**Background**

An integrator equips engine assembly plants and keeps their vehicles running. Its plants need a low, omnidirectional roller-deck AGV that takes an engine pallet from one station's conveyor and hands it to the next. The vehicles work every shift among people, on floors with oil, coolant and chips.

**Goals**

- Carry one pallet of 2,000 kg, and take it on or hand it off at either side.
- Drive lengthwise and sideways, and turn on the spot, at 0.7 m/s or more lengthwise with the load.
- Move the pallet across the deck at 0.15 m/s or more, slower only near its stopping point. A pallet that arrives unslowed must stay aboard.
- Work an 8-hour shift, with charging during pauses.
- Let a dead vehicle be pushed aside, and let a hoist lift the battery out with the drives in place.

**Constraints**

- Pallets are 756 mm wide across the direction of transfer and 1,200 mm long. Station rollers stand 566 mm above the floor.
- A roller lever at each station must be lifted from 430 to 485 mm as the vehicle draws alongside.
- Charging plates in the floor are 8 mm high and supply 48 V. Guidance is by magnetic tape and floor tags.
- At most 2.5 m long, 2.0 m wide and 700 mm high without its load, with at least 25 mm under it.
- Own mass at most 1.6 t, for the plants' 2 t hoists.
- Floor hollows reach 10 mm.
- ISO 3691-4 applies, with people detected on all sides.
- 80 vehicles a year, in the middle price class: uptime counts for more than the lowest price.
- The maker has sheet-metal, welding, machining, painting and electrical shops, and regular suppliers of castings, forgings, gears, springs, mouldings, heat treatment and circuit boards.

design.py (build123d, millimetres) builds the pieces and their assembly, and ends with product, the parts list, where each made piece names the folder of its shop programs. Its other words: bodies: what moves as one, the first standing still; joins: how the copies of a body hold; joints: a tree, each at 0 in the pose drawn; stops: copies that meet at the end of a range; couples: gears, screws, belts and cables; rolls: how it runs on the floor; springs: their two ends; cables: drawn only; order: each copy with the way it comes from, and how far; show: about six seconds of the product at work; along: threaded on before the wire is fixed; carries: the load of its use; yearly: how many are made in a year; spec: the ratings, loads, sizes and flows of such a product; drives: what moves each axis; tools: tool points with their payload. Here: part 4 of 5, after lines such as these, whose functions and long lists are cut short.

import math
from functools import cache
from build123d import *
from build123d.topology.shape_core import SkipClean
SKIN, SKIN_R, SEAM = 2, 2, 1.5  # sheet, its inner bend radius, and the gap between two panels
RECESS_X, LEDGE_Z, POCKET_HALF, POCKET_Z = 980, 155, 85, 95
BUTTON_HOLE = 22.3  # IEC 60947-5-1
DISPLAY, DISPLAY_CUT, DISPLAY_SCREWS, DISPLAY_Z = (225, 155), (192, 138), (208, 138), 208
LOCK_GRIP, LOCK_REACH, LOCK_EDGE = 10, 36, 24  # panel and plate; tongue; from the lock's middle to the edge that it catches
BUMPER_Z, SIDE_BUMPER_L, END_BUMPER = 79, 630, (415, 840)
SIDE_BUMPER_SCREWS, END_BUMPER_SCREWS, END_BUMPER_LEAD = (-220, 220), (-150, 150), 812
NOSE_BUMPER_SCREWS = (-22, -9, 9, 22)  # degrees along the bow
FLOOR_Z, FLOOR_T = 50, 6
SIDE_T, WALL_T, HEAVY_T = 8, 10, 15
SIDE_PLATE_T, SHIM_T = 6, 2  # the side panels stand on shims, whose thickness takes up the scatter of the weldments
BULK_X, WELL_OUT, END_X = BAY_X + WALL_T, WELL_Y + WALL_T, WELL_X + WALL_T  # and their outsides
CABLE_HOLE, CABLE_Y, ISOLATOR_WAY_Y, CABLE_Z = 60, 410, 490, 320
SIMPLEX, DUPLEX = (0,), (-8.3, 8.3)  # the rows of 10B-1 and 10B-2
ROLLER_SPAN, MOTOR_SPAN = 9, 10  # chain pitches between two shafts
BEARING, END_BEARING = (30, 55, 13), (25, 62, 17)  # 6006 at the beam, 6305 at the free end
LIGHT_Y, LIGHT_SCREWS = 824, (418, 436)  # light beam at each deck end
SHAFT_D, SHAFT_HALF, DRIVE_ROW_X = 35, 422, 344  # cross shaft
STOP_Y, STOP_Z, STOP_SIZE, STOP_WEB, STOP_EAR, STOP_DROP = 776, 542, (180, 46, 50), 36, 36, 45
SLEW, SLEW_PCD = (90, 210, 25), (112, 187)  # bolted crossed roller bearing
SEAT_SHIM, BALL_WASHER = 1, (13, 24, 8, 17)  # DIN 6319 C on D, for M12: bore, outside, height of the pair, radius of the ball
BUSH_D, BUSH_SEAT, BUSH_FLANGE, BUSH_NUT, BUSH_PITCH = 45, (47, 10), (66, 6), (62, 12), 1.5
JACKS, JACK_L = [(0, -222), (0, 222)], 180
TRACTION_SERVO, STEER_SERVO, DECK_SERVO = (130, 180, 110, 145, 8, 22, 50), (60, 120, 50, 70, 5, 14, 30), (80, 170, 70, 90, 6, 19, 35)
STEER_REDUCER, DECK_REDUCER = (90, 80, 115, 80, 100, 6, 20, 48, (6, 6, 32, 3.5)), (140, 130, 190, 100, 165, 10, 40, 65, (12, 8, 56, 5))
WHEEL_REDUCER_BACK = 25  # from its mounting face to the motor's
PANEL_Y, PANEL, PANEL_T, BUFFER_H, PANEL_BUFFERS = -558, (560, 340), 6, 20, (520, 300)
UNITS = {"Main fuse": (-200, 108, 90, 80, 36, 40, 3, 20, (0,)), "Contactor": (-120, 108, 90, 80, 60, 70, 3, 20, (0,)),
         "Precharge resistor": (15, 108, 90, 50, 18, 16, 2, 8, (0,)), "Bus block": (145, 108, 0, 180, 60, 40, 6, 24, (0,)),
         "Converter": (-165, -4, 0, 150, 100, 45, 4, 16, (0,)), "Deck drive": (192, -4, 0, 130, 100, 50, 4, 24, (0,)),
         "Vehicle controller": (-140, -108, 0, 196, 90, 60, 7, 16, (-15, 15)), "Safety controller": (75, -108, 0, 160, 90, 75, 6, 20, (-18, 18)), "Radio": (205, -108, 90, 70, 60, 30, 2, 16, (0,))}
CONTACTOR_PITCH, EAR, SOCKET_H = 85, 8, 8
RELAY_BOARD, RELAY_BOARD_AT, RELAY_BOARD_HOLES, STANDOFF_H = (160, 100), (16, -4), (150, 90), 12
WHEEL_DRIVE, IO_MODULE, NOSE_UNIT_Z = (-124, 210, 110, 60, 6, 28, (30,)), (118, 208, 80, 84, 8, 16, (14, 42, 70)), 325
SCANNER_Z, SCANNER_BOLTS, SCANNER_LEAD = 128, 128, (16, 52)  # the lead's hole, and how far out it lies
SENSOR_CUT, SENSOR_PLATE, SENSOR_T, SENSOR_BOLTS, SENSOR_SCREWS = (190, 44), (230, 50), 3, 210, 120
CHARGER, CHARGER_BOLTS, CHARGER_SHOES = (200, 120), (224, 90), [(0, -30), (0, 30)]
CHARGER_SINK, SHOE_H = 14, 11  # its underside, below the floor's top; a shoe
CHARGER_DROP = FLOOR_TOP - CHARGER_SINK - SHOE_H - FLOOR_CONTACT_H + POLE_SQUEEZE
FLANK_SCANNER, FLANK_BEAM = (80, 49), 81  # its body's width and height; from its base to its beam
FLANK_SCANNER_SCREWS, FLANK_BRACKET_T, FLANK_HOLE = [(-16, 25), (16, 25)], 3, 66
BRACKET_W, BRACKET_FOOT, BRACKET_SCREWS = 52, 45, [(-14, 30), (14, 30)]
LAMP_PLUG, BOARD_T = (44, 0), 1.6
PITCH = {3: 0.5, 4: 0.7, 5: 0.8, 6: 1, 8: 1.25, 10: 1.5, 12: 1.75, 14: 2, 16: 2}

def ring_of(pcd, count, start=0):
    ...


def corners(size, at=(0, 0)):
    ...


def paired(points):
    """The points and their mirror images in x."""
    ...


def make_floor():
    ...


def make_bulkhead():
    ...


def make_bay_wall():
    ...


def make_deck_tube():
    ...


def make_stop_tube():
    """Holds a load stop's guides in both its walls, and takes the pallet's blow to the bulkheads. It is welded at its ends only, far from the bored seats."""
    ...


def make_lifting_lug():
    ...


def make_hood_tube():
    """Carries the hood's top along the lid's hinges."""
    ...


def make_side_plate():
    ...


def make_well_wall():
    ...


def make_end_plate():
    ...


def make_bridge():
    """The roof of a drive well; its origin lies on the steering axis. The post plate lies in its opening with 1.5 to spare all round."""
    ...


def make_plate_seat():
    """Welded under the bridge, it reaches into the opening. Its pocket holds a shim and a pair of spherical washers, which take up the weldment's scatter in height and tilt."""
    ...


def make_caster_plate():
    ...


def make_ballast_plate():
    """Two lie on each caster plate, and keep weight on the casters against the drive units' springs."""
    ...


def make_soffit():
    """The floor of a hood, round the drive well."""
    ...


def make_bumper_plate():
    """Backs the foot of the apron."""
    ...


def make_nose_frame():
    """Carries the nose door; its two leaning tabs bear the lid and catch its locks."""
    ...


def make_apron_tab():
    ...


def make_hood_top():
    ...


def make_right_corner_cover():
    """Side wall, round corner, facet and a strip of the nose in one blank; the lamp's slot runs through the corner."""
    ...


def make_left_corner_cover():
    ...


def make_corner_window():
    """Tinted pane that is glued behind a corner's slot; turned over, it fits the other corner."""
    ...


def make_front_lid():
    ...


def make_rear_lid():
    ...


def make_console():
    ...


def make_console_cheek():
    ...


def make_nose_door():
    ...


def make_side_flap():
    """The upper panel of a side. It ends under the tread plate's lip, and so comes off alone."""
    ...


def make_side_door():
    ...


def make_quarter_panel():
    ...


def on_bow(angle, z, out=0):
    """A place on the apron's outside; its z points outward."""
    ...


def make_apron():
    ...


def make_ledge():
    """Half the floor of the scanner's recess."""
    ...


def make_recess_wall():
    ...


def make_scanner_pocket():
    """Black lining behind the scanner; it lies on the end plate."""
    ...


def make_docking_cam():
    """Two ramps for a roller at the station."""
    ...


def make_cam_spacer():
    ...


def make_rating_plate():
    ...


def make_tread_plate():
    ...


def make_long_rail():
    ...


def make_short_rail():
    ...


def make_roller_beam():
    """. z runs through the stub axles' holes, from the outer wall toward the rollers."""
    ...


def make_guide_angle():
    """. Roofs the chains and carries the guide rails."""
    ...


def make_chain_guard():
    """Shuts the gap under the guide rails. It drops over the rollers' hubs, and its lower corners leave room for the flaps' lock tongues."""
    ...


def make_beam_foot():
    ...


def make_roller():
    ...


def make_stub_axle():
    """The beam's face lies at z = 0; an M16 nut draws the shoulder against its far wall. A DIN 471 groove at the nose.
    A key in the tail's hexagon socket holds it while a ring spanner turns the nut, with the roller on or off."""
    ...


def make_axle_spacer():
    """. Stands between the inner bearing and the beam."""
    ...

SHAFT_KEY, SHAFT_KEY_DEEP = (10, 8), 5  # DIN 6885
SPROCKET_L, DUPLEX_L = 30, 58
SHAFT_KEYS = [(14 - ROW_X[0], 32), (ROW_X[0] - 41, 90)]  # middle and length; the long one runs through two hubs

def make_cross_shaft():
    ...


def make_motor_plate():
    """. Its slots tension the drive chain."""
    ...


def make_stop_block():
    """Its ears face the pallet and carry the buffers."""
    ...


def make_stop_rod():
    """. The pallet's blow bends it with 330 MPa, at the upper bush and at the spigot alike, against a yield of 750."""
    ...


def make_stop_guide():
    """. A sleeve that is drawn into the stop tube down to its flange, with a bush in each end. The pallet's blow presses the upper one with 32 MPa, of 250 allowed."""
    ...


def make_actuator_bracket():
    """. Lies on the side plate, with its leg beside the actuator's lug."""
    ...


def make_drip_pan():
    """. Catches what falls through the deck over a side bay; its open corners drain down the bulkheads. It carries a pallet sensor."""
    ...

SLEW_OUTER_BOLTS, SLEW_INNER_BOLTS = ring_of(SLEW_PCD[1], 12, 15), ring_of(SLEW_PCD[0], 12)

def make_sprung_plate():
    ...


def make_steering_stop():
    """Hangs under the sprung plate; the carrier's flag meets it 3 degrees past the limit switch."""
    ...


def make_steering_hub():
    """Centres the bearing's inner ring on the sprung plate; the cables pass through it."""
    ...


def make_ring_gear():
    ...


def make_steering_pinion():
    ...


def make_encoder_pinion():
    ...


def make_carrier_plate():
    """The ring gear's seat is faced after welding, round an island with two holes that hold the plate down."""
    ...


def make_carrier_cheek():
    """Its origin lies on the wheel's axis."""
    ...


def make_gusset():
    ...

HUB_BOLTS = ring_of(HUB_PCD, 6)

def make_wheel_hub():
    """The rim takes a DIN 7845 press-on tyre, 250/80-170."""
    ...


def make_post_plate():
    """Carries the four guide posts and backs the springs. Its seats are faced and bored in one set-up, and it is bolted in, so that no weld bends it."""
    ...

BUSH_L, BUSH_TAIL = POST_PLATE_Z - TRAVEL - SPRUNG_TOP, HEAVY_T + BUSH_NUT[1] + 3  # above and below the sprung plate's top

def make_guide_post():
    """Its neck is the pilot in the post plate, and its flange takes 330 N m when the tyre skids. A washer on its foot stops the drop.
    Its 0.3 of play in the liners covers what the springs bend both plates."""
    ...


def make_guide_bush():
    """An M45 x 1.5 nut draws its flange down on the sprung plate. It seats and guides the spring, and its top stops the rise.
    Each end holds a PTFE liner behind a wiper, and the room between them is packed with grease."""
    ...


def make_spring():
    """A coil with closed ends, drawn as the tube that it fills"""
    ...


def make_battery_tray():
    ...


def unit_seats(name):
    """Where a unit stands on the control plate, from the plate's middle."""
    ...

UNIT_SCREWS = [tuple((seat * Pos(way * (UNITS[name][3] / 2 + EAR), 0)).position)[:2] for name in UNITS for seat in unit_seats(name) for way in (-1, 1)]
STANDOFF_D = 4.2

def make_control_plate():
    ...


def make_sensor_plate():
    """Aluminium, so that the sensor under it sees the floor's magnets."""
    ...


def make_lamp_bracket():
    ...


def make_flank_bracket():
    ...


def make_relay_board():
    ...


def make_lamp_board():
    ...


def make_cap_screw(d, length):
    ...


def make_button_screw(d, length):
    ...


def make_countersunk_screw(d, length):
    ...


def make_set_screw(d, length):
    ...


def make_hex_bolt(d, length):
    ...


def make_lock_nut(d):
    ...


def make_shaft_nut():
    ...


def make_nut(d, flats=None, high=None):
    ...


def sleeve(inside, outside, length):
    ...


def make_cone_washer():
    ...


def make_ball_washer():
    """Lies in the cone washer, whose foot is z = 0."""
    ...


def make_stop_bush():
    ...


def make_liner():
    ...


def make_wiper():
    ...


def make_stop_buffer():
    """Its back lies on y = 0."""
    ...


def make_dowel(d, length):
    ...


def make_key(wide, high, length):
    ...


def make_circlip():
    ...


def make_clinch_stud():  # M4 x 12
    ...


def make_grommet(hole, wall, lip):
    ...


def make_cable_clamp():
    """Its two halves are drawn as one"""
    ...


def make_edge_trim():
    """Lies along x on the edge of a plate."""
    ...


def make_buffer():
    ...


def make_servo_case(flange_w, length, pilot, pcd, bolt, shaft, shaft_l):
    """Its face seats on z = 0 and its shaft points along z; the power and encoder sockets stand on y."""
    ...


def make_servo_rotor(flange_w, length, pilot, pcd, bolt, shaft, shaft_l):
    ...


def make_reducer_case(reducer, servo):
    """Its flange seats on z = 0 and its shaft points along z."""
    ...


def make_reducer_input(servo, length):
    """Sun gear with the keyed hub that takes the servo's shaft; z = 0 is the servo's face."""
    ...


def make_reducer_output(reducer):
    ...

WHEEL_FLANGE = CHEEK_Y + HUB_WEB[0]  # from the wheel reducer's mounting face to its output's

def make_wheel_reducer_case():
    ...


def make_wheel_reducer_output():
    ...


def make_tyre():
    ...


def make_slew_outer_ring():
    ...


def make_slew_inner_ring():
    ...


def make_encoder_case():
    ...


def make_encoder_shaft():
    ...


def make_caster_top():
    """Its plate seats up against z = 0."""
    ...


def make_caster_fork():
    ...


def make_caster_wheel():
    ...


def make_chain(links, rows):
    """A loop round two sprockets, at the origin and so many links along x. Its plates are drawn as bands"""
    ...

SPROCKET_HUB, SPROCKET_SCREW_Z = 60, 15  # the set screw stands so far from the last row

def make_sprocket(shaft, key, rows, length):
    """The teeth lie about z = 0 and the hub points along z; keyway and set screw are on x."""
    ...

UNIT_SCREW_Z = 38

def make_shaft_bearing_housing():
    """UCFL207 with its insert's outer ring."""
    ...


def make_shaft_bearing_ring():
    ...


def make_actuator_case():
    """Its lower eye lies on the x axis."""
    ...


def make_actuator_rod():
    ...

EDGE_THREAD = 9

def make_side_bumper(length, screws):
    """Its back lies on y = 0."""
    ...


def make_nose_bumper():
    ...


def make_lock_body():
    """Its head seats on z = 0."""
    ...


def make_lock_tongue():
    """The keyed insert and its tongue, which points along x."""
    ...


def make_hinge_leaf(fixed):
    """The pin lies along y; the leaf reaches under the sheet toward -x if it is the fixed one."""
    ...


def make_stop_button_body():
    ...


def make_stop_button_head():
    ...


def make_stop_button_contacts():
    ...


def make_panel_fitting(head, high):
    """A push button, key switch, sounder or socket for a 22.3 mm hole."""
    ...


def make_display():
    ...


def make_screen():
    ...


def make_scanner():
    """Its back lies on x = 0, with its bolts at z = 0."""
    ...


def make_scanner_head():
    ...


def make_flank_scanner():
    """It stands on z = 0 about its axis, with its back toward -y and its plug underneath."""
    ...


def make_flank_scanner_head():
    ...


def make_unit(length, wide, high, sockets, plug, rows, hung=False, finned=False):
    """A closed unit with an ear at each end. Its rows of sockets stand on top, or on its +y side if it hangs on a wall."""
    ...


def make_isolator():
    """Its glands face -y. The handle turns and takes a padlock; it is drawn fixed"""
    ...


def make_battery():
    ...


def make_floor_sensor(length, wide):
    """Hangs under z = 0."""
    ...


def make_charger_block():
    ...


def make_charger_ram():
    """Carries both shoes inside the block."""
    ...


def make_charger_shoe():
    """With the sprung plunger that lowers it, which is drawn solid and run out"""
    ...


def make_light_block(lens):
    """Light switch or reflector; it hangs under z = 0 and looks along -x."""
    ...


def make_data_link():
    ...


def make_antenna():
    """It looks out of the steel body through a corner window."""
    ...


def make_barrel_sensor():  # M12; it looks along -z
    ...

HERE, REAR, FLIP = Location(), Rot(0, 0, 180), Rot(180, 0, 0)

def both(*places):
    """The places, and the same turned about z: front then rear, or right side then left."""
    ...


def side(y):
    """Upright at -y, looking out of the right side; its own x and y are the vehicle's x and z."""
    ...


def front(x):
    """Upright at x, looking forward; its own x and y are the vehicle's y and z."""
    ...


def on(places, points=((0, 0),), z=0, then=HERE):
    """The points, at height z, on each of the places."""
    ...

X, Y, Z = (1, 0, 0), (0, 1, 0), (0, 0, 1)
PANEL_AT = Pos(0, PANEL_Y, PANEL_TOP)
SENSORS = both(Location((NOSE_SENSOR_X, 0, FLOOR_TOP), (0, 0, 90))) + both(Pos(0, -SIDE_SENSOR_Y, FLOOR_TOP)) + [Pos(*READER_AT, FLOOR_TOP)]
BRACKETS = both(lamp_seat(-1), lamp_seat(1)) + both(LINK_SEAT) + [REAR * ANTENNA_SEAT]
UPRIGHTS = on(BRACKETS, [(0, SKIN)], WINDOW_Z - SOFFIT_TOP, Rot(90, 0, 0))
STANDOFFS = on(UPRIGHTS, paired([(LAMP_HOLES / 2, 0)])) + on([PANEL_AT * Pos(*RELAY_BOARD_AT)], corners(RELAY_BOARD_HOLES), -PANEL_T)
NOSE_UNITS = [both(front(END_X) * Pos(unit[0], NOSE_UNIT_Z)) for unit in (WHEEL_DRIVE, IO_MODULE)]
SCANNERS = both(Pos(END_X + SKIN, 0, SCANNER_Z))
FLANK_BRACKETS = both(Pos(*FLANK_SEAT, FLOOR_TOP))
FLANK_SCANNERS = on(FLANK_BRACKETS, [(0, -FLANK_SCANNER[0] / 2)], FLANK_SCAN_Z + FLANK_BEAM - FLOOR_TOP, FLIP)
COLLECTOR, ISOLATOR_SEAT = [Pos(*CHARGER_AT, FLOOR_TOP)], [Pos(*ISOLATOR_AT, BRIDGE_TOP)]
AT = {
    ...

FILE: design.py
    **{name: [PANEL_AT * seat for seat in unit_seats(name)] for name in UNITS},
    "Unit screw": on([PANEL_AT], UNIT_SCREWS, 4),
    "Wheel drive": NOSE_UNITS[0],
    "IO module": NOSE_UNITS[1],
    "Nose unit screw": [p for places, unit in zip(NOSE_UNITS, (WHEEL_DRIVE, IO_MODULE)) for p in on(places, paired([(unit[1] / 2 + EAR, 0)]), 4)],
    "Relay board": on([PANEL_AT], [RELAY_BOARD_AT], STANDOFF_H - PANEL_T),
    "Lamp board": on(UPRIGHTS[:4], z=STANDOFF_H),
    "Data link": on(UPRIGHTS[4:6], z=STANDOFF_H),

    "Antenna": on(UPRIGHTS[6:], z=STANDOFF_H),
    "Lamp bracket": BRACKETS,
    "Lamp bracket screw": on(BRACKETS, BRACKET_SCREWS, SKIN),
    "Standoff": STANDOFFS,
    "Board screw": on(STANDOFFS, z=STANDOFF_H + BOARD_T),
    "Scanner": SCANNERS,
    "Scanner grommet": on(SCANNERS, [(SCANNER_LEAD[1], POCKET_HALF - 0.5)], then=Rot(90, 0, 0)),
    "Scanner head": on(SCANNERS, [(54, 0)]),
    "Scanner screw": on(both(front(END_X)), paired([(SCANNER_BOLTS / 2, SCANNER_Z)]), SKIN + 6),
    "Flank bracket": FLANK_BRACKETS,
    "Flank bracket screw": on(FLANK_BRACKETS, BRACKET_SCREWS, FLANK_BRACKET_T),
    "Flank scanner": FLANK_SCANNERS,
    "Flank scanner head": FLANK_SCANNERS,
    "Flank scanner screw": on(on(FLANK_SCANNERS, then=side(FLANK_SCANNER[0] / 2)), FLANK_SCANNER_SCREWS, FLANK_BRACKET_T),
    "Sensor plate": SENSORS,
    "Guide sensor": SENSORS[:4],
    "Tag reader": SENSORS[4:],
    "Sensor screw": on(SENSORS, paired([(SENSOR_SCREWS / 2, 0)]), SENSOR_T),
    "Sensor plate screw": on(SENSORS, paired([(SENSOR_BOLTS / 2, 0)]), SENSOR_T),
    "Charger block": COLLECTOR,
    "Charger ram": on(COLLECTOR, z=CHARGER_DROP),
    "Charger shoe": on(COLLECTOR, CHARGER_SHOES, -CHARGER_SINK),
    "Charger screw": on(COLLECTOR, corners(CHARGER_BOLTS), 8),
}


def copies(name, piece):
    return [place * piece for place in AT[name]]


if __name__ == "__main__":
    assembly = Compound(children=[
        *copies("Floor", make_floor()),  # Floor
        *copies("Bulkhead", make_bulkhead()),  # Bulkhead
        *copies("Bay wall", make_bay_wall()),  # Bay wall
        *copies("Deck tube", make_deck_tube()),  # Deck tube
        *copies("Stop tube", make_stop_tube()),  # Stop tube
        *copies("Side plate", make_side_plate()),  # Side plate
        *copies("Well wall", make_well_wall()),  # Well wall
        *copies("End plate", make_end_plate()),  # End plate
        *copies("Bridge", make_bridge()),  # Bridge
        *copies("Plate seat", make_plate_seat()),  # Plate seat
        *copies("Lifting lug", make_lifting_lug()),  # Lifting lug
        *copies("Caster plate", make_caster_plate()),  # Caster plate
        *copies("Soffit", make_soffit()),  # Soffit
        *copies("Bumper plate", make_bumper_plate()),  # Bumper plate
        *copies("Nose frame", make_nose_frame()),  # Nose frame
        *copies("Apron tab", make_apron_tab()),  # Apron tab
        *copies("Grommet", make_grommet(CABLE_HOLE, WALL_T, 4)),  # Grommet
        *copies("Edge trim", make_edge_trim()),  # Edge trim
        *copies("Hood top", make_hood_top()),  # Hood top
        *copies("Hood tube", make_hood_tube()),  # Hood tube
        *copies("Right corner cover", make_right_corner_cover()),  # Right corner cover
        *copies("Left corner cover", make_left_corner_cover()),  # Left corner cover
        *copies("Corner window", make_corner_window()),  # Corner window
        *copies("Front lid", make_front_lid()),  # Front lid
        *copies("Rear lid", make_rear_lid()),  # Rear lid
        *copies("Console", make_console()),  # Console
        *copies("Console cheek", make_console_cheek()),  # Console cheek
        *copies("Nose door", make_nose_door()),  # Nose door
        *copies("Side flap", make_side_flap()),  # Side flap
        *copies("Side door", make_side_door()),  # Side door
        *copies("Quarter panel", make_quarter_panel()),  # Quarter panel
        *copies("Apron", make_apron()),  # Apron
        *copies("Ledge", make_ledge()),  # Ledge
        *copies("Recess wall", make_recess_wall()),  # Recess wall
        *copies("Scanner pocket", make_scanner_pocket()),  # Scanner pocket
        *copies("Docking cam", make_docking_cam()),  # Docking cam
        *copies("Cam spacer", make_cam_spacer()),  # Cam spacer
        *copies("Cam screw", make_cap_screw(6, 35)),  # Cam screw
        *copies("Rating plate", make_rating_plate()),  # Rating plate
        *copies("Panel shim", sleeve(6.4, 18, SHIM_T)),  # Panel shim
        *copies("Panel screw", make_button_screw(5, 10)),  # Panel screw
        *copies("Nose screw", make_button_screw(5, 10)),  # Nose screw
        *copies("Hinge fixed leaf", make_hinge_leaf(True)),  # Hinge fixed leaf
        *copies("Hinge moving leaf", make_hinge_leaf(False)),  # Hinge moving leaf
        *copies("Hood stud", make_clinch_stud()),  # Hood stud
        *copies("Lid stud", make_clinch_stud()),  # Lid stud
        *copies("Hood stud nut", make_nut(4)),  # Hood stud nut
        *copies("Lid stud nut", make_nut(4)),  # Lid stud nut
        *copies("Lock body", make_lock_body()),  # Lock body
        *copies("Lock nut", make_nut(22, 27, 5)),  # Lock nut
        *copies("Lock tongue", make_lock_tongue()),  # Lock tongue
        *copies("Stop button disc", sleeve(BUTTON_HOLE, 60, 1)),  # Stop button disc
        *copies("Stop button body", make_stop_button_body()),  # Stop button body
        *copies("Stop button head", make_stop_button_head()),  # Stop button head
        *copies("Stop button contacts", make_stop_button_contacts()),  # Stop button contacts
        *copies("Stop button nut", make_nut(22, 27, 5)),  # Stop button nut
        *copies("Push button", make_panel_fitting(32, 4)),  # Push button
        *copies("Sounder", make_panel_fitting(30, 8)),  # Sounder
        *copies("Pendant socket", make_panel_fitting(30, 12)),  # Pendant socket
        *copies("Key switch", make_panel_fitting(30, 14)),  # Key switch
        *copies("Panel nut", make_nut(22, 27, 5)),  # Panel nut
        *copies("Display", make_display()),  # Display
        *copies("Display screen", make_screen()),  # Display screen
        *copies("Display screw", make_cap_screw(4, 6)),  # Display screw
        *copies("Side bumper", make_side_bumper(SIDE_BUMPER_L, SIDE_BUMPER_SCREWS)),  # Side bumper
        *copies("End bumper", make_side_bumper(END_BUMPER[1] - END_BUMPER[0], END_BUMPER_SCREWS)),  # End bumper
        *copies("Nose bumper", make_nose_bumper()),  # Nose bumper
        *copies("Side bumper screw", make_cap_screw(5, 14)),  # Side bumper screw
        *copies("Nose bumper screw", make_cap_screw(5, 10)),  # Nose bumper screw
        *copies("Tread plate", make_tread_plate()),  # Tread plate
        *copies("Tread screw", make_countersunk_screw(5, 10)),  # Tread screw
        *copies("Drip pan", make_drip_pan()),  # Drip pan
        *copies("Pan shim", sleeve(6.4, 18, SHIM_T)),  # Pan shim
        *copies("Pan screw", make_cap_screw(5, 12)),  # Pan screw
        *copies("Pallet sensor", make_barrel_sensor()),  # Pallet sensor
        *copies("Pallet sensor nut", make_nut(12, 17, 4)),  # Pallet sensor nut
        *copies("Long rail", make_long_rail()),  # Long rail
        *copies("Short rail", make_short_rail()),  # Short rail
        *copies("Rail screw", make_cap_screw(8, 16)),  # Rail screw
        *copies("Rail end screw", make_button_screw(8, 12)),  # Rail end screw
        *copies("Roller beam", make_roller_beam()),  # Roller beam
        *copies("Guide angle", make_guide_angle()),  # Guide angle
        *copies("Chain guard", make_chain_guard()),  # Chain guard
        *copies("Beam foot", make_beam_foot()),  # Beam foot
        *copies("Foot screw", make_cap_screw(12, 25)),  # Foot screw
        *copies("Roller", make_roller()),  # Roller
        *copies("Stub axle", make_stub_axle()),  # Stub axle
        *copies("Axle spacer", make_axle_spacer()),  # Axle spacer
        *copies("Axle washer", sleeve(17, 30, 3)),  # Axle washer
        *copies("Axle nut", make_lock_nut(16)),  # Axle nut
        *copies("Roller bearing inner", sleeve(BEARING[0], 38, BEARING[2])),  # Roller bearing inner
        *copies("Roller bearing outer", sleeve(38.1, *BEARING[1:])),  # Roller bearing outer
        *copies("End bearing inner", sleeve(END_BEARING[0], 36, END_BEARING[2])),  # End bearing inner
        *copies("End bearing outer", sleeve(36.1, *END_BEARING[1:])),  # End bearing outer
        *copies("Circlip", make_circlip()),  # Circlip
        *copies("Roller chain", make_chain(ROLLER_SPAN, SIMPLEX)),  # Roller chain
        *copies("Drive chain", make_chain(ROLLER_SPAN, SIMPLEX)),  # Drive chain
        *copies("Motor chain", make_chain(MOTOR_SPAN, DUPLEX)),  # Motor chain
        *copies("Light switch", make_light_block(True)),  # Light switch
        *copies("Reflector", make_light_block(False)),  # Reflector
        *copies("Light screw", make_cap_screw(3, 14)),  # Light screw
        *copies("Cross shaft", make_cross_shaft()),  # Cross shaft
        *copies("Shaft key", make_key(*SHAFT_KEY, SHAFT_KEYS[0][1])),  # Shaft key
        *copies("Long key", make_key(*SHAFT_KEY, SHAFT_KEYS[1][1])),  # Long key
        *copies("Shaft sprocket", make_sprocket(SHAFT_D, SHAFT_KEY[0], SIMPLEX, SPROCKET_L)),  # Shaft sprocket
        *copies("Input sprocket", make_sprocket(SHAFT_D, SHAFT_KEY[0], DUPLEX, DUPLEX_L)),  # Input sprocket
        *copies("Shaft sprocket screw", make_set_screw(6, 8)),  # Shaft sprocket screw
        *copies("Shaft bearing housing", make_shaft_bearing_housing()),  # Shaft bearing housing
        *copies("Shaft bearing ring", make_shaft_bearing_ring()),  # Shaft bearing ring
        *copies("Shaft bearing screw", make_set_screw(8, 8)),  # Shaft bearing screw
        *copies("Shaft bearing bolt", make_hex_bolt(14, 45)),  # Shaft bearing bolt
        *copies("Shaft bearing nut", make_lock_nut(14)),  # Shaft bearing nut
        *copies("Motor plate", make_motor_plate()),  # Motor plate
        *copies("Motor plate washer", sleeve(10.5, 20, 2)),  # Motor plate washer
        *copies("Motor plate screw", make_cap_screw(10, 20)),  # Motor plate screw
        *copies("Deck reducer case", make_reducer_case(DECK_REDUCER, DECK_SERVO)),  # Deck reducer case
        *copies("Deck reducer output", make_reducer_output(DECK_REDUCER)),  # Deck reducer output
        *copies("Deck reducer input", make_reducer_input(DECK_SERVO, DECK_REDUCER[2] / 2)),  # Deck reducer input
        *copies("Deck reducer screw", make_cap_screw(10, 18)),  # Deck reducer screw
        *copies("Deck servo", make_servo_case(*DECK_SERVO)),  # Deck servo
        *copies("Deck servo rotor", make_servo_rotor(*DECK_SERVO)),  # Deck servo rotor
        *copies("Deck servo screw", make_cap_screw(6, 20)),  # Deck servo screw
        *copies("Motor key", make_key(*DECK_REDUCER[8][:3])),  # Motor key
        *copies("Motor sprocket", make_sprocket(DECK_REDUCER[6], DECK_REDUCER[8][0], DUPLEX, DUPLEX_L)),  # Motor sprocket
        *copies("Motor sprocket screw", make_set_screw(6, 6)),  # Motor sprocket screw
        *copies("Stop block", make_stop_block()),  # Stop block
        *copies("Stop buffer", make_stop_buffer()),  # Stop buffer
        *copies("Stop rod", make_stop_rod()),  # Stop rod
        *copies("Stop pin", make_dowel(8, STOP_WEB)),  # Stop pin
        *copies("Stop guide", make_stop_guide()),  # Stop guide
        *copies("Upper stop bush", make_stop_bush()),  # Upper stop bush
        *copies("Lower stop bush", make_stop_bush()),  # Lower stop bush
        *copies("Actuator case", make_actuator_case()),  # Actuator case
        *copies("Actuator rod", make_actuator_rod()),  # Actuator rod
        *copies("Actuator bracket", make_actuator_bracket()),  # Actuator bracket
        *copies("Actuator bracket screw", make_cap_screw(6, 14)),  # Actuator bracket screw
        *copies("Actuator screw", make_cap_screw(8, 25)),  # Actuator screw
        *copies("Sprung plate", make_sprung_plate()),  # Sprung plate
        *copies("Steering hub", make_steering_hub()),  # Steering hub
        *copies("Slewing outer ring", make_slew_outer_ring()),  # Slewing outer ring
        *copies("Slewing inner ring", make_slew_inner_ring()),  # Slewing inner ring
        *copies("Inner ring screw", make_cap_screw(8, 35)),  # Inner ring screw
        *copies("Outer ring screw", make_cap_screw(8, 35)),  # Outer ring screw
        *copies("Ring gear", make_ring_gear()),  # Ring gear
        *copies("Gear dowel", make_dowel(8, 20)),  # Gear dowel
        *copies("Carrier plate", make_carrier_plate()),  # Carrier plate
        *copies("Cable clamp", make_cable_clamp()),  # Cable clamp
        *copies("Cable clamp screw", make_cap_screw(5, 35)),  # Cable clamp screw
        *copies("Bridge clamp", make_cable_clamp()),  # Bridge clamp
        *copies("Bridge clamp screw", make_cap_screw(5, 35)),  # Bridge clamp screw
        *copies("Carrier cheek", make_carrier_cheek()),  # Carrier cheek
        *copies("Gusset", make_gusset()),  # Gusset
        *copies("Wheel hub", make_wheel_hub()),  # Wheel hub
        *copies("Tyre", make_tyre()),  # Tyre
        *copies("Wheel screw", make_cap_screw(10, 30)),  # Wheel screw
        *copies("Wheel reducer case", make_wheel_reducer_case()),  # Wheel reducer case
        *copies("Wheel reducer output", make_wheel_reducer_output()),  # Wheel reducer output
        *copies("Wheel reducer input", make_reducer_input(TRACTION_SERVO, WHEEL_REDUCER_BACK + 35)),  # Wheel reducer input
        *copies("Wheel reducer screw", make_cap_screw(12, 30)),  # Wheel reducer screw
        *copies("Traction servo", make_servo_case(*TRACTION_SERVO)),  # Traction servo
        *copies("Traction servo rotor", make_servo_rotor(*TRACTION_SERVO)),  # Traction servo rotor
        *copies("Traction servo screw", make_cap_screw(8, 25)),  # Traction servo screw
        *copies("Steering reducer case", make_reducer_case(STEER_REDUCER, STEER_SERVO)),  # Steering reducer case
        *copies("Steering reducer output", make_reducer_output(STEER_REDUCER)),  # Steering reducer output
        *copies("Steering reducer input", make_reducer_input(STEER_SERVO, STEER_REDUCER[2] / 2)),  # Steering reducer input
        *copies("Steering reducer screw", make_cap_screw(6, 20)),  # Steering reducer screw
        *copies("Steering servo", make_servo_case(*STEER_SERVO)),  # Steering servo
        *copies("Steering servo rotor", make_servo_rotor(*STEER_SERVO)),  # Steering servo rotor
        *copies("Steering servo screw", make_cap_screw(5, 18)),  # Steering servo screw
        *copies("Steering key", make_key(*STEER_REDUCER[8][:3])),  # Steering key
        *copies("Steering pinion", make_steering_pinion()),  # Steering pinion
        *copies("Steering pinion screw", make_set_screw(5, 6)),  # Steering pinion screw
        *copies("Encoder case", make_encoder_case()),  # Encoder case
        *copies("Encoder shaft", make_encoder_shaft()),  # Encoder shaft
        *copies("Encoder screw", make_cap_screw(5, 16)),  # Encoder screw
        *copies("Encoder pinion", make_encoder_pinion()),  # Encoder pinion
        *copies("Encoder pinion screw", make_set_screw(5, 16)),  # Encoder pinion screw
        *copies("Limit switch", make_barrel_sensor()),  # Limit switch
        *copies("Limit switch nut", make_nut(12, 17, 4)),  # Limit switch nut
        *copies("Steering stop", make_steering_stop()),  # Steering stop
        *copies("Steering stop screw", make_cap_screw(12, 30)),  # Steering stop screw
        *copies("Seat shim", sleeve(*BALL_WASHER[:2], SEAT_SHIM)),  # Seat shim
        *copies("Cone washer", make_cone_washer()),  # Cone washer
        *copies("Ball washer", make_ball_washer()),  # Ball washer
        *copies("Post plate", make_post_plate()),  # Post plate
        *copies("Post plate screw", make_cap_screw(12, 45)),  # Post plate screw
        *copies("Jack screw", make_hex_bolt(12, JACK_L)),  # Jack screw
        *copies("Guide post", make_guide_post()),  # Guide post
        *copies("Post washer", sleeve(13.5, 44, 4)),  # Post washer
        *copies("Post end bolt", make_hex_bolt(12, 20)),  # Post end bolt
        *copies("Post screw", make_cap_screw(8, 20)),  # Post screw
        *copies("Bush nut", make_shaft_nut()),  # Bush nut
        *copies("Guide bush", make_guide_bush()),  # Guide bush
        *copies("Bush liner", make_liner()),  # Bush liner
        *copies("Wiper", make_wiper()),  # Wiper
        *copies("Spring", make_spring()),  # Spring
        *copies("Caster top", make_caster_top()),  # Caster top
        *copies("Caster fork", make_caster_fork()),  # Caster fork
        *copies("Caster wheel", make_caster_wheel()),  # Caster wheel
        *copies("Caster screw", make_cap_screw(12, 25)),  # Caster screw
        *copies("Ballast plate", make_ballast_plate()),  # Ballast plate
        *copies("Ballast screw", make_cap_screw(12, 55)),  # Ballast screw
        *copies("Battery tray", make_battery_tray()),  # Battery tray
        *copies("Battery", make_battery()),  # Battery
        *copies("Battery washer", sleeve(6.4, 12, 1.6)),  # Battery washer
        *copies("Battery screw", make_cap_screw(6, 18)),  # Battery screw
        *copies("Isolator", make_isolator()),  # Isolator
        *copies("Isolator screw", make_cap_screw(5, 12)),  # Isolator screw
        *copies("Buffer", make_buffer()),  # Buffer
        *copies("Control plate", make_control_plate()),  # Control plate
        *copies("Control plate screw", make_cap_screw(6, 12)),  # Control plate screw
        *copies("Main fuse", make_unit(*UNITS["Main fuse"][3:])),  # Main fuse
        *copies("Contactor", make_unit(*UNITS["Contactor"][3:])),  # Contactor
        *copies("Precharge resistor", make_unit(*UNITS["Precharge resistor"][3:])),  # Precharge resistor
        *copies("Bus block", make_unit(*UNITS["Bus block"][3:])),  # Bus block
        *copies("Converter", make_unit(*UNITS["Converter"][3:], finned=True)),  # Converter
        *copies("Deck drive", make_unit(*UNITS["Deck drive"][3:], finned=True)),  # Deck drive
        *copies("Vehicle controller", make_unit(*UNITS["Vehicle controller"][3:], finned=True)),  # Vehicle controller
        *copies("Safety controller", make_unit(*UNITS["Safety controller"][3:])),  # Safety controller
        *copies("Radio", make_unit(*UNITS["Radio"][3:])),  # Radio
        *copies("Unit screw", make_cap_screw(5, 10)),  # Unit screw
        *copies("Wheel drive", make_unit(*WHEEL_DRIVE[1:], hung=True, finned=True)),  # Wheel drive
        *copies("IO module", make_unit(*IO_MODULE[1:], hung=True)),  # IO module
        *copies("Nose unit screw", make_cap_screw(5, 12)),  # Nose unit screw
        *copies("Relay board", make_relay_board()),  # Relay board
        *copies("Lamp board", make_lamp_board()),  # Lamp board
        *copies("Data link", make_data_link()),  # Data link
        *copies("Antenna", make_antenna()),  # Antenna
        *copies("Lamp bracket", make_lamp_bracket()),  # Lamp bracket
        *copies("Lamp bracket screw", make_cap_screw(6, 8)),  # Lamp bracket screw
        *copies("Standoff", sleeve(3, STANDOFF_D, STANDOFF_H)),  # Standoff
        *copies("Board screw", make_cap_screw(3, 6)),  # Board screw
        *copies("Scanner", make_scanner()),  # Scanner
        *copies("Scanner grommet", make_grommet(SCANNER_LEAD[0], SKIN, 2)),  # Scanner grommet
        *copies("Scanner head", make_scanner_head()),  # Scanner head
        *copies("Scanner screw", make_cap_screw(6, 16)),  # Scanner screw
        *copies("Flank bracket", make_flank_bracket()),  # Flank bracket
        *copies("Flank bracket screw", make_cap_screw(6, 8)),  # Flank bracket screw
        *copies("Flank scanner", make_flank_scanner()),  # Flank scanner
        *copies("Flank scanner head", make_flank_scanner_head()),  # Flank scanner head
        *copies("Flank scanner screw", make_cap_screw(5, 10)),  # Flank scanner screw
        *copies("Sensor plate", make_sensor_plate()),  # Sensor plate
        *copies("Guide sensor", make_floor_sensor(180, 30)),  # Guide sensor
        *copies("Tag reader", make_floor_sensor(150, 40)),  # Tag reader
        *copies("Sensor screw", make_cap_screw(4, 12)),  # Sensor screw
        *copies("Sensor plate screw", make_cap_screw(5, 8)),  # Sensor plate screw
        *copies("Charger block", make_charger_block()),  # Charger block
        *copies("Charger ram", make_charger_ram()),  # Charger ram
        *copies("Charger shoe", make_charger_shoe()),  # Charger shoe
        *copies("Charger screw", make_cap_screw(6, 14)),  # Charger screw
    ])


# ================================================================ the product
def every(*names):
    return [f"{name}-{k + 1}" for name in names for k in range(len(AT[name]))]


def share(part, parts, *names):
    """One of so many equal shares of each name's copies."""
    return [copy for name in names for size in [len(AT[name]) // parts] for copy in every(name)[part * size:(part + 1) * size]]


def half(end, *names):
    """The copies of the front (0) or the rear (1); likewise of the right side or the left."""
    return share(end, 2, *names)


def place_of(copy):
    name, number = copy.rsplit("-", 1)
    return AT[name][int(number) - 1]


def rounded(vector):
    return [round(v, 3) + 0 for v in vector]


def spot(copy, point=(0, 0, 0)):
    return rounded((place_of(copy) * Pos(*point)).position)


def heading(copy, way=Z):
    return rounded((Location((0, 0, 0), place_of(copy).orientation) * Pos(*way)).position)


def near(name, copy, count=1):
    """The copies of that name which stand nearest to another copy."""
    return sorted(every(name), key=lambda other: math.dist(spot(other), spot(copy)))[:count]


# ---------------------------------------------------------------- pieces
ORANGE, BLACK, STEEL, SHEET = "#f2711c paint", "black paint", "mild steel S235", "steel DC01"
BAR_ALU, SHEET_ALU, C45, ALLOY = "aluminium 6061-T6", "aluminium 5052-H32", "steel C45", "alloy steel 42CrMo4"


def made(material, finish, *names):
    return {name: {"folder": name.lower().replace(" ", "_"), "material": material, "finish": finish} for name in names}


def standard(designation, *names, finish="zinc steel"):
    return {name: {"bought": designation, "finish": finish} for name in names}


def bought(designation, parts):
    """parts: name: (material, finish, grams) and, where it has any, its threads."""
    return {name: {"bought": designation, "material": p[0], "finish": p[1], "grams": p[2], **({"threads": p[3]} if p[3:] else {})} for name, p in parts.items()}


def threads(d, points, z0, z1, place=HERE, male=False, pitch=None):
    return [{"male": male, "d": d, "pitch": pitch or PITCH[d], "from": rounded((place * Pos(x, y, z0)).position), "to": rounded((place * Pos(x, y, z1)).position)} for x, y in points]


def panel_thread(z0, z1, male=True):
    return threads(22, [(0, 0)], z0, z1, male=male, pitch=1.5)


def servo_threads(servo, z):
    return threads(servo[4], ring_of(servo[3], 4, 45), z, z + 2 * servo[4])


def sprocket_thread(shaft, rows):
    return threads(6, [(0, rows[-1] + SPROCKET_SCREW_Z)], SPROCKET_HUB / 2, shaft / 2 + 3.3, front(0))


def edge_threads(screws):
    return threads(5, [(x, BUMPER_Z) for x in screws], 0, EDGE_THREAD, side(0))


PANEL_NUT = ("PA6", "grey plastic", 4, panel_thread(0, 5, False))
LIGHT_THREADS = threads(3, paired([((LIGHT_SCREWS[1] - LIGHT_SCREWS[0]) / 2, 0)]), 0, -8)
SENSOR_THREADS = threads(4, paired([(SENSOR_SCREWS / 2, 0)]), 0, -10)
BARREL, BARREL_NUT = ("brass", "nickel", 35, threads(12, [(0, 0)], 0, 70, male=True, pitch=1)), ("brass", "nickel", 4, threads(12, [(0, 0)], 0, 4, pitch=1))
PIECES = {
    **made(STEEL, ORANGE, "Floor", "Bulkhead", "Bay wall", "Deck tube", "Hood tube", "Side plate", "Well wall", "End plate", "Bridge", "Caster plate", "Soffit", "Bumper plate", "Nose frame", "Apron tab", "Cam spacer",
           "Plate seat", "Lifting lug"),
    **made("structural steel S355", ORANGE, "Stop tube"),
    **made(SHEET, ORANGE, "Hood top", "Right corner cover", "Left corner cover", "Nose door", "Side flap", "Side door", "Quarter panel", "Apron", "Ledge", "Recess wall"),
    **made(SHEET, BLACK, "Scanner pocket", "Lamp bracket", "Flank bracket", "Chain guard"),
    **made(SHEET_ALU, ORANGE, "Front lid", "Rear lid", "Console", "Console cheek"),
    **made(SHEET, "zinc steel", "Battery tray"),
    **made(STEEL, BLACK, "Roller beam", "Guide angle", "Beam foot", "Carrier plate", "Carrier cheek", "Gusset", "Sprung plate", "Post plate", "Motor plate", "Actuator bracket", "Ballast plate"),
    **made(BAR_ALU, "aluminium", "Long rail", "Short rail", "Docking cam"),
    **made(SHEET_ALU, "aluminium", "Tread plate", "Rating plate", "Sensor plate", "Control plate", "Drip pan"),
    **made(STEEL, "blackened steel", "Axle spacer"),
    **made(C45, "zinc steel", "Roller"),
    **made(C45, "blackened steel", "Cross shaft", "Stop block", "Stop guide", "Steering hub", "Steering stop", "Steering pinion", "Encoder pinion", "Wheel hub"),
    **made(ALLOY, "blackened steel", "Stub axle", "Stop rod", "Ring gear"),  # from bar that is sold quenched and tempered
    **made(C45, "ground steel", "Guide post"),
    "Guide bush": {"folder": "guide_bush", "material": C45, "finish": "blackened steel", "threads": threads(BUSH_D, [(0, 0)], -BUSH_TAIL, 1.5 - HEAVY_T, male=True, pitch=BUSH_PITCH)},
    **made("spring steel", "blue paint", "Spring"),
    **made("PC", "#141010 plastic", "Corner window"),
    **made("FR4", "green plastic", "Relay board", "Lamp board"),

    **standard("ISO7380 M5x10", "Panel screw", "Nose screw", finish=ORANGE),
    **standard("ISO7380 M8x12", "Rail end screw", finish="blackened steel"),
    **standard("ISO4762 M3x6", "Board screw"),
    **standard("ISO4762 M3x14", "Light screw"),
    **standard("ISO4762 M4x6", "Display screw"),
    **standard("ISO4762 M4x12", "Sensor screw"),
    **standard("ISO4762 M5x8", "Sensor plate screw"),
    **standard("ISO4762 M5x10", "Nose bumper screw", "Unit screw", "Flank scanner screw"),
    **standard("ISO4762 M5x12", "Nose unit screw", "Pan screw", "Isolator screw"),
    **standard("ISO4762 M5x14", "Side bumper screw"),
    **standard("ISO4762 M5x16", "Encoder screw"),
    **standard("ISO4762 M5x18", "Steering servo screw"),
    **standard("ISO4762 M5x35", "Cable clamp screw", "Bridge clamp screw"),
    **standard("ISO4762 M6x8", "Lamp bracket screw", "Flank bracket screw"),
    **standard("ISO4762 M6x12", "Control plate screw"),
    **standard("ISO4762 M6x14", "Charger screw", "Actuator bracket screw"),
    **standard("ISO4762 M6x16", "Scanner screw"),
    **standard("ISO4762 M6x18", "Battery screw"),
    **standard("ISO4762 M6x20", "Deck servo screw", "Steering reducer screw"),
    **standard("ISO4762 M6x35", "Cam screw"),
    **standard("ISO4762 M8x16", "Rail screw", finish="blackened steel"),
    **standard("ISO4762 M8x20", "Post screw"),
    **standard("ISO4762 M8x25", "Actuator screw", "Traction servo screw"),
    **standard("ISO4762 M8x35", "Inner ring screw", "Outer ring screw"),
    **standard("ISO4762 M10x18", "Deck reducer screw"),
    **standard("ISO4762 M10x20", "Motor plate screw"),
    **standard("ISO4762 M10x30", "Wheel screw"),
    **standard("ISO4762 M12x25", "Foot screw", "Caster screw"),
    **standard("ISO4762 M12x30", "Wheel reducer screw", "Steering stop screw"),
    **standard("ISO4762 M12x45", "Post plate screw"),
    **standard("ISO4762 M12x55", "Ballast screw"),
    **standard("ISO10642 M5x10", "Tread screw"),
    **standard("ISO4017 M12x20", "Post end bolt"),
    **standard("ISO4017 M14x45", "Shaft bearing bolt"),
    **standard("ISO4026 M5x6", "Steering pinion screw"),
    **standard("ISO4026 M5x16", "Encoder pinion screw"),
    **standard("ISO4026 M6x6", "Motor sprocket screw"),
    **standard("ISO4026 M6x8", "Shaft sprocket screw"),
    **standard("ISO4026 M8x8", "Shaft bearing screw"),
    **standard("ISO4032 M4", "Hood stud nut", "Lid stud nut"),
    **standard("ISO7040 M14", "Shaft bearing nut"),
    **standard("ISO7040 M16", "Axle nut"),
    **standard("ISO7089 M6", "Battery washer"),
    **standard("ISO7089 M10", "Motor plate washer"),
    **standard("ISO7089 M16", "Axle washer"),
    **bought("large washer DIN 440 R 13.5, 44 x 4", {"Post washer": ("steel", "zinc steel", 43)}),
    **bought("self-adhesive shim washer 6.4 x 18 x 2, from a set of 0.5 to 4 thick", {name: ("steel", "zinc steel", 3.5) for name in ("Panel shim", "Pan shim")}),
    **bought("shim washer 13 x 24 x 1, from a set of 0.1 to 2 thick", {"Seat shim": ("steel", "steel", 2.5)}),
    **bought("conical seat washer DIN 6319 D 14.2, hardened", {"Cone washer": ("steel", "blackened steel", 10)}),
    **bought("spherical washer DIN 6319 C 13, hardened", {"Ball washer": ("steel", "blackened steel", 8)}),
    **bought("self-locking hexagon screw ISO 4017 M12 x 180, 8.8, with a polyamide stripe DIN 267-28 along its thread", {"Jack screw": ("steel", "zinc steel", 150, threads(12, [(0, 0)], 0, -JACK_L, male=True))}),
    **bought("self-locking shaft nut M45 x 1.5, 62 x 12", {"Bush nut": ("steel", "zinc steel", 125, threads(BUSH_D, [(0, 0)], 0, BUSH_NUT[1], pitch=BUSH_PITCH))}),
    **standard("ISO2338 8x20", "Gear dowel", finish="steel"),
    **standard("ISO2338 8x36", "Stop pin", finish="steel"),
    **standard("STANDOFF M3x12", "Standoff"),
    **bought("deep groove ball bearing 6006-2RS, 30 x 55 x 13, static 8.3 kN", {
        "Roller bearing inner": ("bearing steel 100Cr6", "steel", 35), "Roller bearing outer": ("bearing steel 100Cr6", "steel", 81)}),
    **bought("deep groove ball bearing 6305-2RS, 25 x 62 x 17, static 11.6 kN", {
        "End bearing inner": ("bearing steel 100Cr6", "steel", 55), "End bearing outer": ("bearing steel 100Cr6", "steel", 175)}),
    **standard("STUD M4x12", "Hood stud", "Lid stud", finish=ORANGE),
    "Circlip": {"bought": "shaft circlip DIN 471 25 x 1.2, groove 23.9 x 1.3", "material": "spring steel", "finish": "blackened steel", "grams": 1.8, "flexible": True},
    **bought("parallel key DIN6885 A 10 x 8 x 32, steel C45", {"Shaft key": (C45, "steel", 19)}),
    **bought("parallel key DIN6885 A 10 x 8 x 90, steel C45", {"Long key": (C45, "steel", 55)}),
    **bought("parallel key DIN6885 A 12 x 8 x 56, steel C45", {"Motor key": (C45, "steel", 40)}),
    **bought("parallel key DIN6885 A 6 x 6 x 32, steel C45", {"Steering key": (C45, "steel", 9)}),
    **bought("plain bush ISO 3547, steel-backed PTFE, 35 x 39 x 30", {name: ("steel", "grey steel", 52) for name in ("Upper stop bush", "Lower stop bush")}),
    **bought("plain bush ISO 3547, steel-backed PTFE, 30 x 34 x 15", {"Bush liner": ("steel", "grey steel", 22)}),
    **bought("rod wiper 30 x 37 x 4, NBR", {"Wiper": ("rubber NBR", "black rubber", 2)}),
    **bought("buffer pad of solid polyurethane, 92 Shore A, 36 x 50 x 20, self-adhesive", {"Stop buffer": ("polyurethane", "#c9c6bc plastic", 45)}),
    **bought("rubber grommet for a 60 mm hole, 60 x 52, 10 mm panel", {"Grommet": ("rubber", "black rubber", 20)}),
    **bought("self-gripping rubber edge trim for 8 mm plate, 560 long", {"Edge trim": ("rubber EPDM", "black rubber", 60)}),
    **bought("split cable clamp, for cables of 13 and 7 mm", {name: ("PP", "black plastic", 18) for name in ("Cable clamp", "Bridge clamp")}),
    **bought("rubber cable grommet, hole 16, cable to 12, wall 2", {"Scanner grommet": ("rubber", "black rubber", 1)}),

    **bought("rubber buffer mount 25 x 20 M6, stud 6 mm and tapped hole", {"Buffer": ("rubber", "black rubber", 25, threads(6, [(0, 0)], 0, -FLOOR_T, male=True) + threads(6, [(0, 0)], BUFFER_H, BUFFER_H - 8))}),

    **bought("roller chain 10B-1, simplex, 34 pitches, with connecting link", {name: ("steel", "grey steel", 510) for name in ("Roller chain", "Drive chain")}),
    **bought("roller chain 10B-2, duplex, 36 pitches, with connecting link", {"Motor chain": ("steel", "grey steel", 1050)}),
    **bought("sprocket 10B-1, 16 hardened teeth, bore 35, keyway 10", {"Shaft sprocket": (C45, "steel", 560, sprocket_thread(SHAFT_D, SIMPLEX))}),
    **bought("duplex sprocket 10B-2, 16 hardened teeth, bore 35, keyway 10", {"Input sprocket": (C45, "steel", 1130, sprocket_thread(SHAFT_D, DUPLEX))}),
    **bought("duplex sprocket 10B-2, 16 hardened teeth, bore 40, keyway 12", {"Motor sprocket": (C45, "steel", 1000, sprocket_thread(DECK_REDUCER[6], DUPLEX))}),
    **bought("two-bolt flanged ball bearing, bore 35, bolts at 130, sealed", {
        "Shaft bearing housing": ("cast iron", "green paint", 1034),
        "Shaft bearing ring": ("bearing steel 100Cr6", "steel", 216, threads(8, [(0, UNIT_SCREW_Z)], 23, SHAFT_D / 2, front(0)))}),
    **bought("bolted crossed roller bearing 90 x 210 x 25, sealed, static 76.8 kN", {
        "Slewing outer ring": ("bearing steel 100Cr6", "ground steel", 3041),
        "Slewing inner ring": ("bearing steel 100Cr6", "ground steel", 1859, threads(8, SLEW_INNER_BOLTS, SLEW[2], 0))}),
    **bought("press-on polyurethane tyre 250/80-170 on a steel band, DIN 7845, 1200 kg", {"Tyre": ("polyurethane", "#b5482a plastic", 4600)}),
    **bought("heavy twin-wheel swivel castor, top plate 175 x 140, 2 x 150 x 50 antistatic polyurethane, 1500 kg", {
        "Caster top": ("steel", "zinc steel", 2800), "Caster fork": ("steel", "zinc steel", 3600), "Caster wheel": ("polyurethane", "#b5482a plastic", 2500)}),
    **bought("servo motor 48 V 1.5 kW, 4.8 N m, 3000 rpm, 38 A, with 24 V spring brake 8 N m and safety encoder, flange 130", {
        "Traction servo": ("aluminium", BLACK, 7400), "Traction servo rotor": ("steel", "steel", 2600)}),
    **bought("servo motor 48 V 400 W, 1.27 N m, 3000 rpm, 11 A, with encoder, flange 60", {
        "Steering servo": ("aluminium", BLACK, 1000), "Steering servo rotor": ("steel", "steel", 400)}),
    **bought("servo motor 48 V 750 W, 2.4 N m, 3000 rpm, 20 A, with 24 V spring brake 3.2 N m and encoder, flange 80", {
        "Deck servo": ("aluminium", BLACK, 2700), "Deck servo rotor": ("steel", "steel", 1000)}),
    **bought("planetary wheel reducer 50:1, flange output on taper roller bearings, 260 N m, 520 N m peak, radial 15 kN", {
        "Wheel reducer case": ("steel", "grey paint", 5600, servo_threads(TRACTION_SERVO, -WHEEL_REDUCER_BACK)), "Wheel reducer input": ("steel", "steel", 300),
        "Wheel reducer output": ("steel", "steel", 2100, threads(10, HUB_BOLTS, WHEEL_FLANGE, WHEEL_FLANGE - 16.5))}),
    **bought("planetary reducer 40:1, size 80, 110 N m, 176 N m peak", {
        "Steering reducer case": ("aluminium", "aluminium", 1900, servo_threads(STEER_SERVO, -STEER_REDUCER[2])), "Steering reducer input": ("steel", "steel", 200), "Steering reducer output": ("steel", "steel", 900)}),
    **bought("planetary reducer 80:1, size 140, output on taper roller bearings, 450 N m, 720 N m peak, radial 12.5 kN", {
        "Deck reducer case": ("aluminium", "aluminium", 8000, servo_threads(DECK_SERVO, -DECK_REDUCER[2])), "Deck reducer input": ("steel", "steel", 500), "Deck reducer output": ("steel", "steel", 5500)}),
    **bought("absolute multi-turn safety encoder 58 mm, CANopen Safety, 24 V, square flange", {"Encoder case": ("aluminium", "aluminium", 330), "Encoder shaft": ("stainless steel 303", "steel", 70)}),
    **bought("inductive proximity switch M12, 24 V, 4 mm, PNP", {"Limit switch": BARREL, "Limit switch nut": BARREL_NUT}),
    **bought("diffuse light switch M12, 24 V, 50 mm, background suppressed, PNP, IP67", {"Pallet sensor": BARREL, "Pallet sensor nut": BARREL_NUT}),
    **bought("electric linear actuator 24 V 2 A, 300 N, 30 mm/s, stroke 45, with holding brake, end switches and end signals", {"Actuator case": ("aluminium", "aluminium", 750), "Actuator rod": ("stainless steel 304", "steel", 200)}),

    **bought("concealed-leaf torque hinge 84 mm, 5 N m", {"Hinge fixed leaf": ("stainless steel 304", ORANGE, 90), "Hinge moving leaf": ("stainless steel 304", ORANGE, 70)}),
    **bought("quarter-turn cabinet lock M22 x 1.5, cam 36, key-retaining: unlocked, its key is the handle", {
        "Lock body": ("zinc", BLACK, 25, panel_thread(0, -LOCK_GRIP)), "Lock nut": ("steel", "zinc steel", 10, panel_thread(0, 5, False)), "Lock tongue": ("steel", BLACK, 30)}),
    **bought("emergency stop button 22 mm, 40 mm head, twist release, 2 NC, with yellow disc", {
        "Stop button disc": ("PC", "yellow plastic", 3), "Stop button body": ("PA6", "chrome", 14, panel_thread(-0.5, -13)), "Stop button head": ("PA6", "#b01820 plastic", 14),
        "Stop button nut": PANEL_NUT, "Stop button contacts": ("PA6", "grey plastic", 28)}),
    **bought("lit push button 22 mm, 24 V, 1 NO", {"Push button": ("stainless steel 304", "stainless steel", 30, panel_thread(0, -20))}),
    **bought("panel sounder 22 mm, 24 V 20 mA, 90 dB", {"Sounder": ("PA6", "black plastic", 25, panel_thread(0, -20))}),
    **bought("pendant socket 22 mm, 8 poles, keyed", {"Pendant socket": ("zinc", "nickel", 40, panel_thread(0, -20))}),
    **bought("key switch 22 mm, 24 V, off and on", {"Key switch": ("zinc", "nickel", 45, panel_thread(0, -20))}),
    **bought("panel nut M22 x 1.5", {"Panel nut": PANEL_NUT}),
    **bought("touch panel 7 inch, 24 V 7 W, cut-out 192 x 138, brass inserts M4", {
        "Display": ("ABS", "black plastic", 600, threads(4, corners(DISPLAY_SCREWS), 0, 5)), "Display screen": ("glass", "#14502c plastic", 80)}),
    **bought("safety edge 56 x 42, 630 long, 24 V, 8.2 kOhm, on an aluminium rail", {"Side bumper": ("rubber EPDM", "black rubber", 750, edge_threads(SIDE_BUMPER_SCREWS))}),
    **bought("safety edge 56 x 42, 425 long, 24 V, 8.2 kOhm, on an aluminium rail", {"End bumper": ("rubber EPDM", "black rubber", 500, edge_threads(END_BUMPER_SCREWS))}),
    **bought("safety edge 49 x 70 with skirt, 1750 long, 24 V, 8.2 kOhm, on a bowed aluminium rail", {
        "Nose bumper": ("rubber EPDM", "black rubber", 3200, [t for a in NOSE_BUMPER_SCREWS for t in threads(5, [(0, 0)], 0, EDGE_THREAD, on_bow(a, BUMPER_Z))])}),
    **bought("safety laser scanner 24 V 7 W, 3 m, 190 degrees", {"Scanner": ("aluminium", BLACK, 700), "Scanner head": ("PC", "#101820 plastic", 150)}),
    **bought("compact safety laser scanner 24 V 4 W, 3 m, 275 degrees, IP65", {
        "Flank scanner": ("aluminium", BLACK, 520, threads(5, FLANK_SCANNER_SCREWS, 0, -10, side(FLANK_SCANNER[0] / 2))), "Flank scanner head": ("PC", "#101820 plastic", 100)}),
    **bought("retro-reflective light switch 24 V, PNP", {"Light switch": ("ABS", "black plastic", 20, LIGHT_THREADS)}),
    **bought("prism reflector 19 x 12", {"Reflector": ("acrylic", "red plastic", 10, LIGHT_THREADS)}),
    **bought("infrared data link, 8 bits, 24 V", {"Data link": ("ABS", "black plastic", 60)}),
    **bought("magnetic guide sensor, 16 points, 24 V, CANopen", {"Guide sensor": ("aluminium", BLACK, 300, SENSOR_THREADS)}),
    **bought("RFID floor tag reader 24 V, CANopen", {"Tag reader": ("ABS", "black plastic", 280, SENSOR_THREADS)}),
    **bought("floor charging collector, 2 sprung poles of 30 to 66 N over 12 mm, 48 V 100 A, with electric linear actuator 24 V 1 A, 150 N, 20 mm/s, stroke 30, holding brake and end signals", {
        "Charger block": ("PA6", "black plastic", 3000), "Charger ram": ("PA6", "black plastic", 30), "Charger shoe": ("copper", "copper", 500)}),
    **bought("lithium iron phosphate battery 48 V 200 Ah, IP65, with 200 A fuse, protection board, thermistors, switched charging port and CAN", {"Battery": ("steel", "dark grey paint", 110000)}),
    **bought("battery isolator switch 48 V 250 A, in a sealed box, with a handle that takes a padlock", {"Isolator": ("PA6", "red plastic", 450)}),
    **bought("covered fuse holder 80 V, with a 150 A fuse and a 15 A branch", {"Main fuse": ("PA6", "black plastic", 160)}),
    **bought("DC contactor 48 V 200 A, coil 24 V, with mirror contact", {"Contactor": ("PA6", "black plastic", 600)}),
    **bought("aluminium-clad resistor 22 ohm 50 W", {"Precharge resistor": ("aluminium", "aluminium", 35)}),
    **bought("covered fuse block, 2 poles, 48 V, with branches of 80 A, 80 A and 40 A", {"Bus block": ("PA6", "grey plastic", 400)}),
    **bought("DC converter 48 V to 24 V 20 A, fused, with remote on and off", {"Converter": ("aluminium", "aluminium", 1100)}),
    **bought("servo drive 48 V, 25 A, 60 A peak, brake output, safe torque off, safe stop 1, CANopen", {"Deck drive": ("aluminium", BLACK, 800)}),
    **bought("twin-axis servo drive 48 V, 50 A and 15 A, 100 A and 35 A peak, brake output, safe torque off, safe stop 1 and safely limited speed, CANopen", {"Wheel drive": ("aluminium", BLACK, 1600)}),
    **bought("vehicle controller 24 V 20 W, 2 CAN, Ethernet", {"Vehicle controller": ("aluminium", "dark grey paint", 1400)}),
    **bought("safety controller 24 V, 28 inputs, 8 outputs of 2 A with safe off-delay, 2 force-guided contacts of 8 A, CANopen Safety", {"Safety controller": ("PC", "yellow plastic", 550)}),
    **bought("wireless LAN client 24 V 5 W", {"Radio": ("aluminium", "grey paint", 250)}),
    **bought("flat antenna 2.4 and 5 GHz, 50 x 34", {"Antenna": ("ABS", "black plastic", 12)}),
    **bought("field I/O box 24 V, CANopen, with safe channels wired through", {"IO module": ("PA6", "grey plastic", 700)}),
}

# ---------------------------------------------------------------- bodies and joints
END_NAMES, SIDE_NAMES = ("front", "rear"), ("right", "left")
WHEEL_RATIO, STEER_RATIO, DECK_RATIO = 50, 40, 80
BODIES, JOINTS, STOPS_AT, COUPLES, DRIVEN, SPRINGS = {"frame": []}, [], [], [], [], []


def joint(name, kind, parent, members, way=Z, **words):
    """A body of these copies, on an axis of the first."""
    BODIES[name] = members
    JOINTS.append({"name": name, "type": kind, "on": parent, "moves": name, "at": spot(members[0]), "axis": heading(members[0], way), **words})


def follows(name, drive, follower, driver, **words):
    COUPLES.append({"follows": name, "drive": drive, "between": [follower, driver], **words})
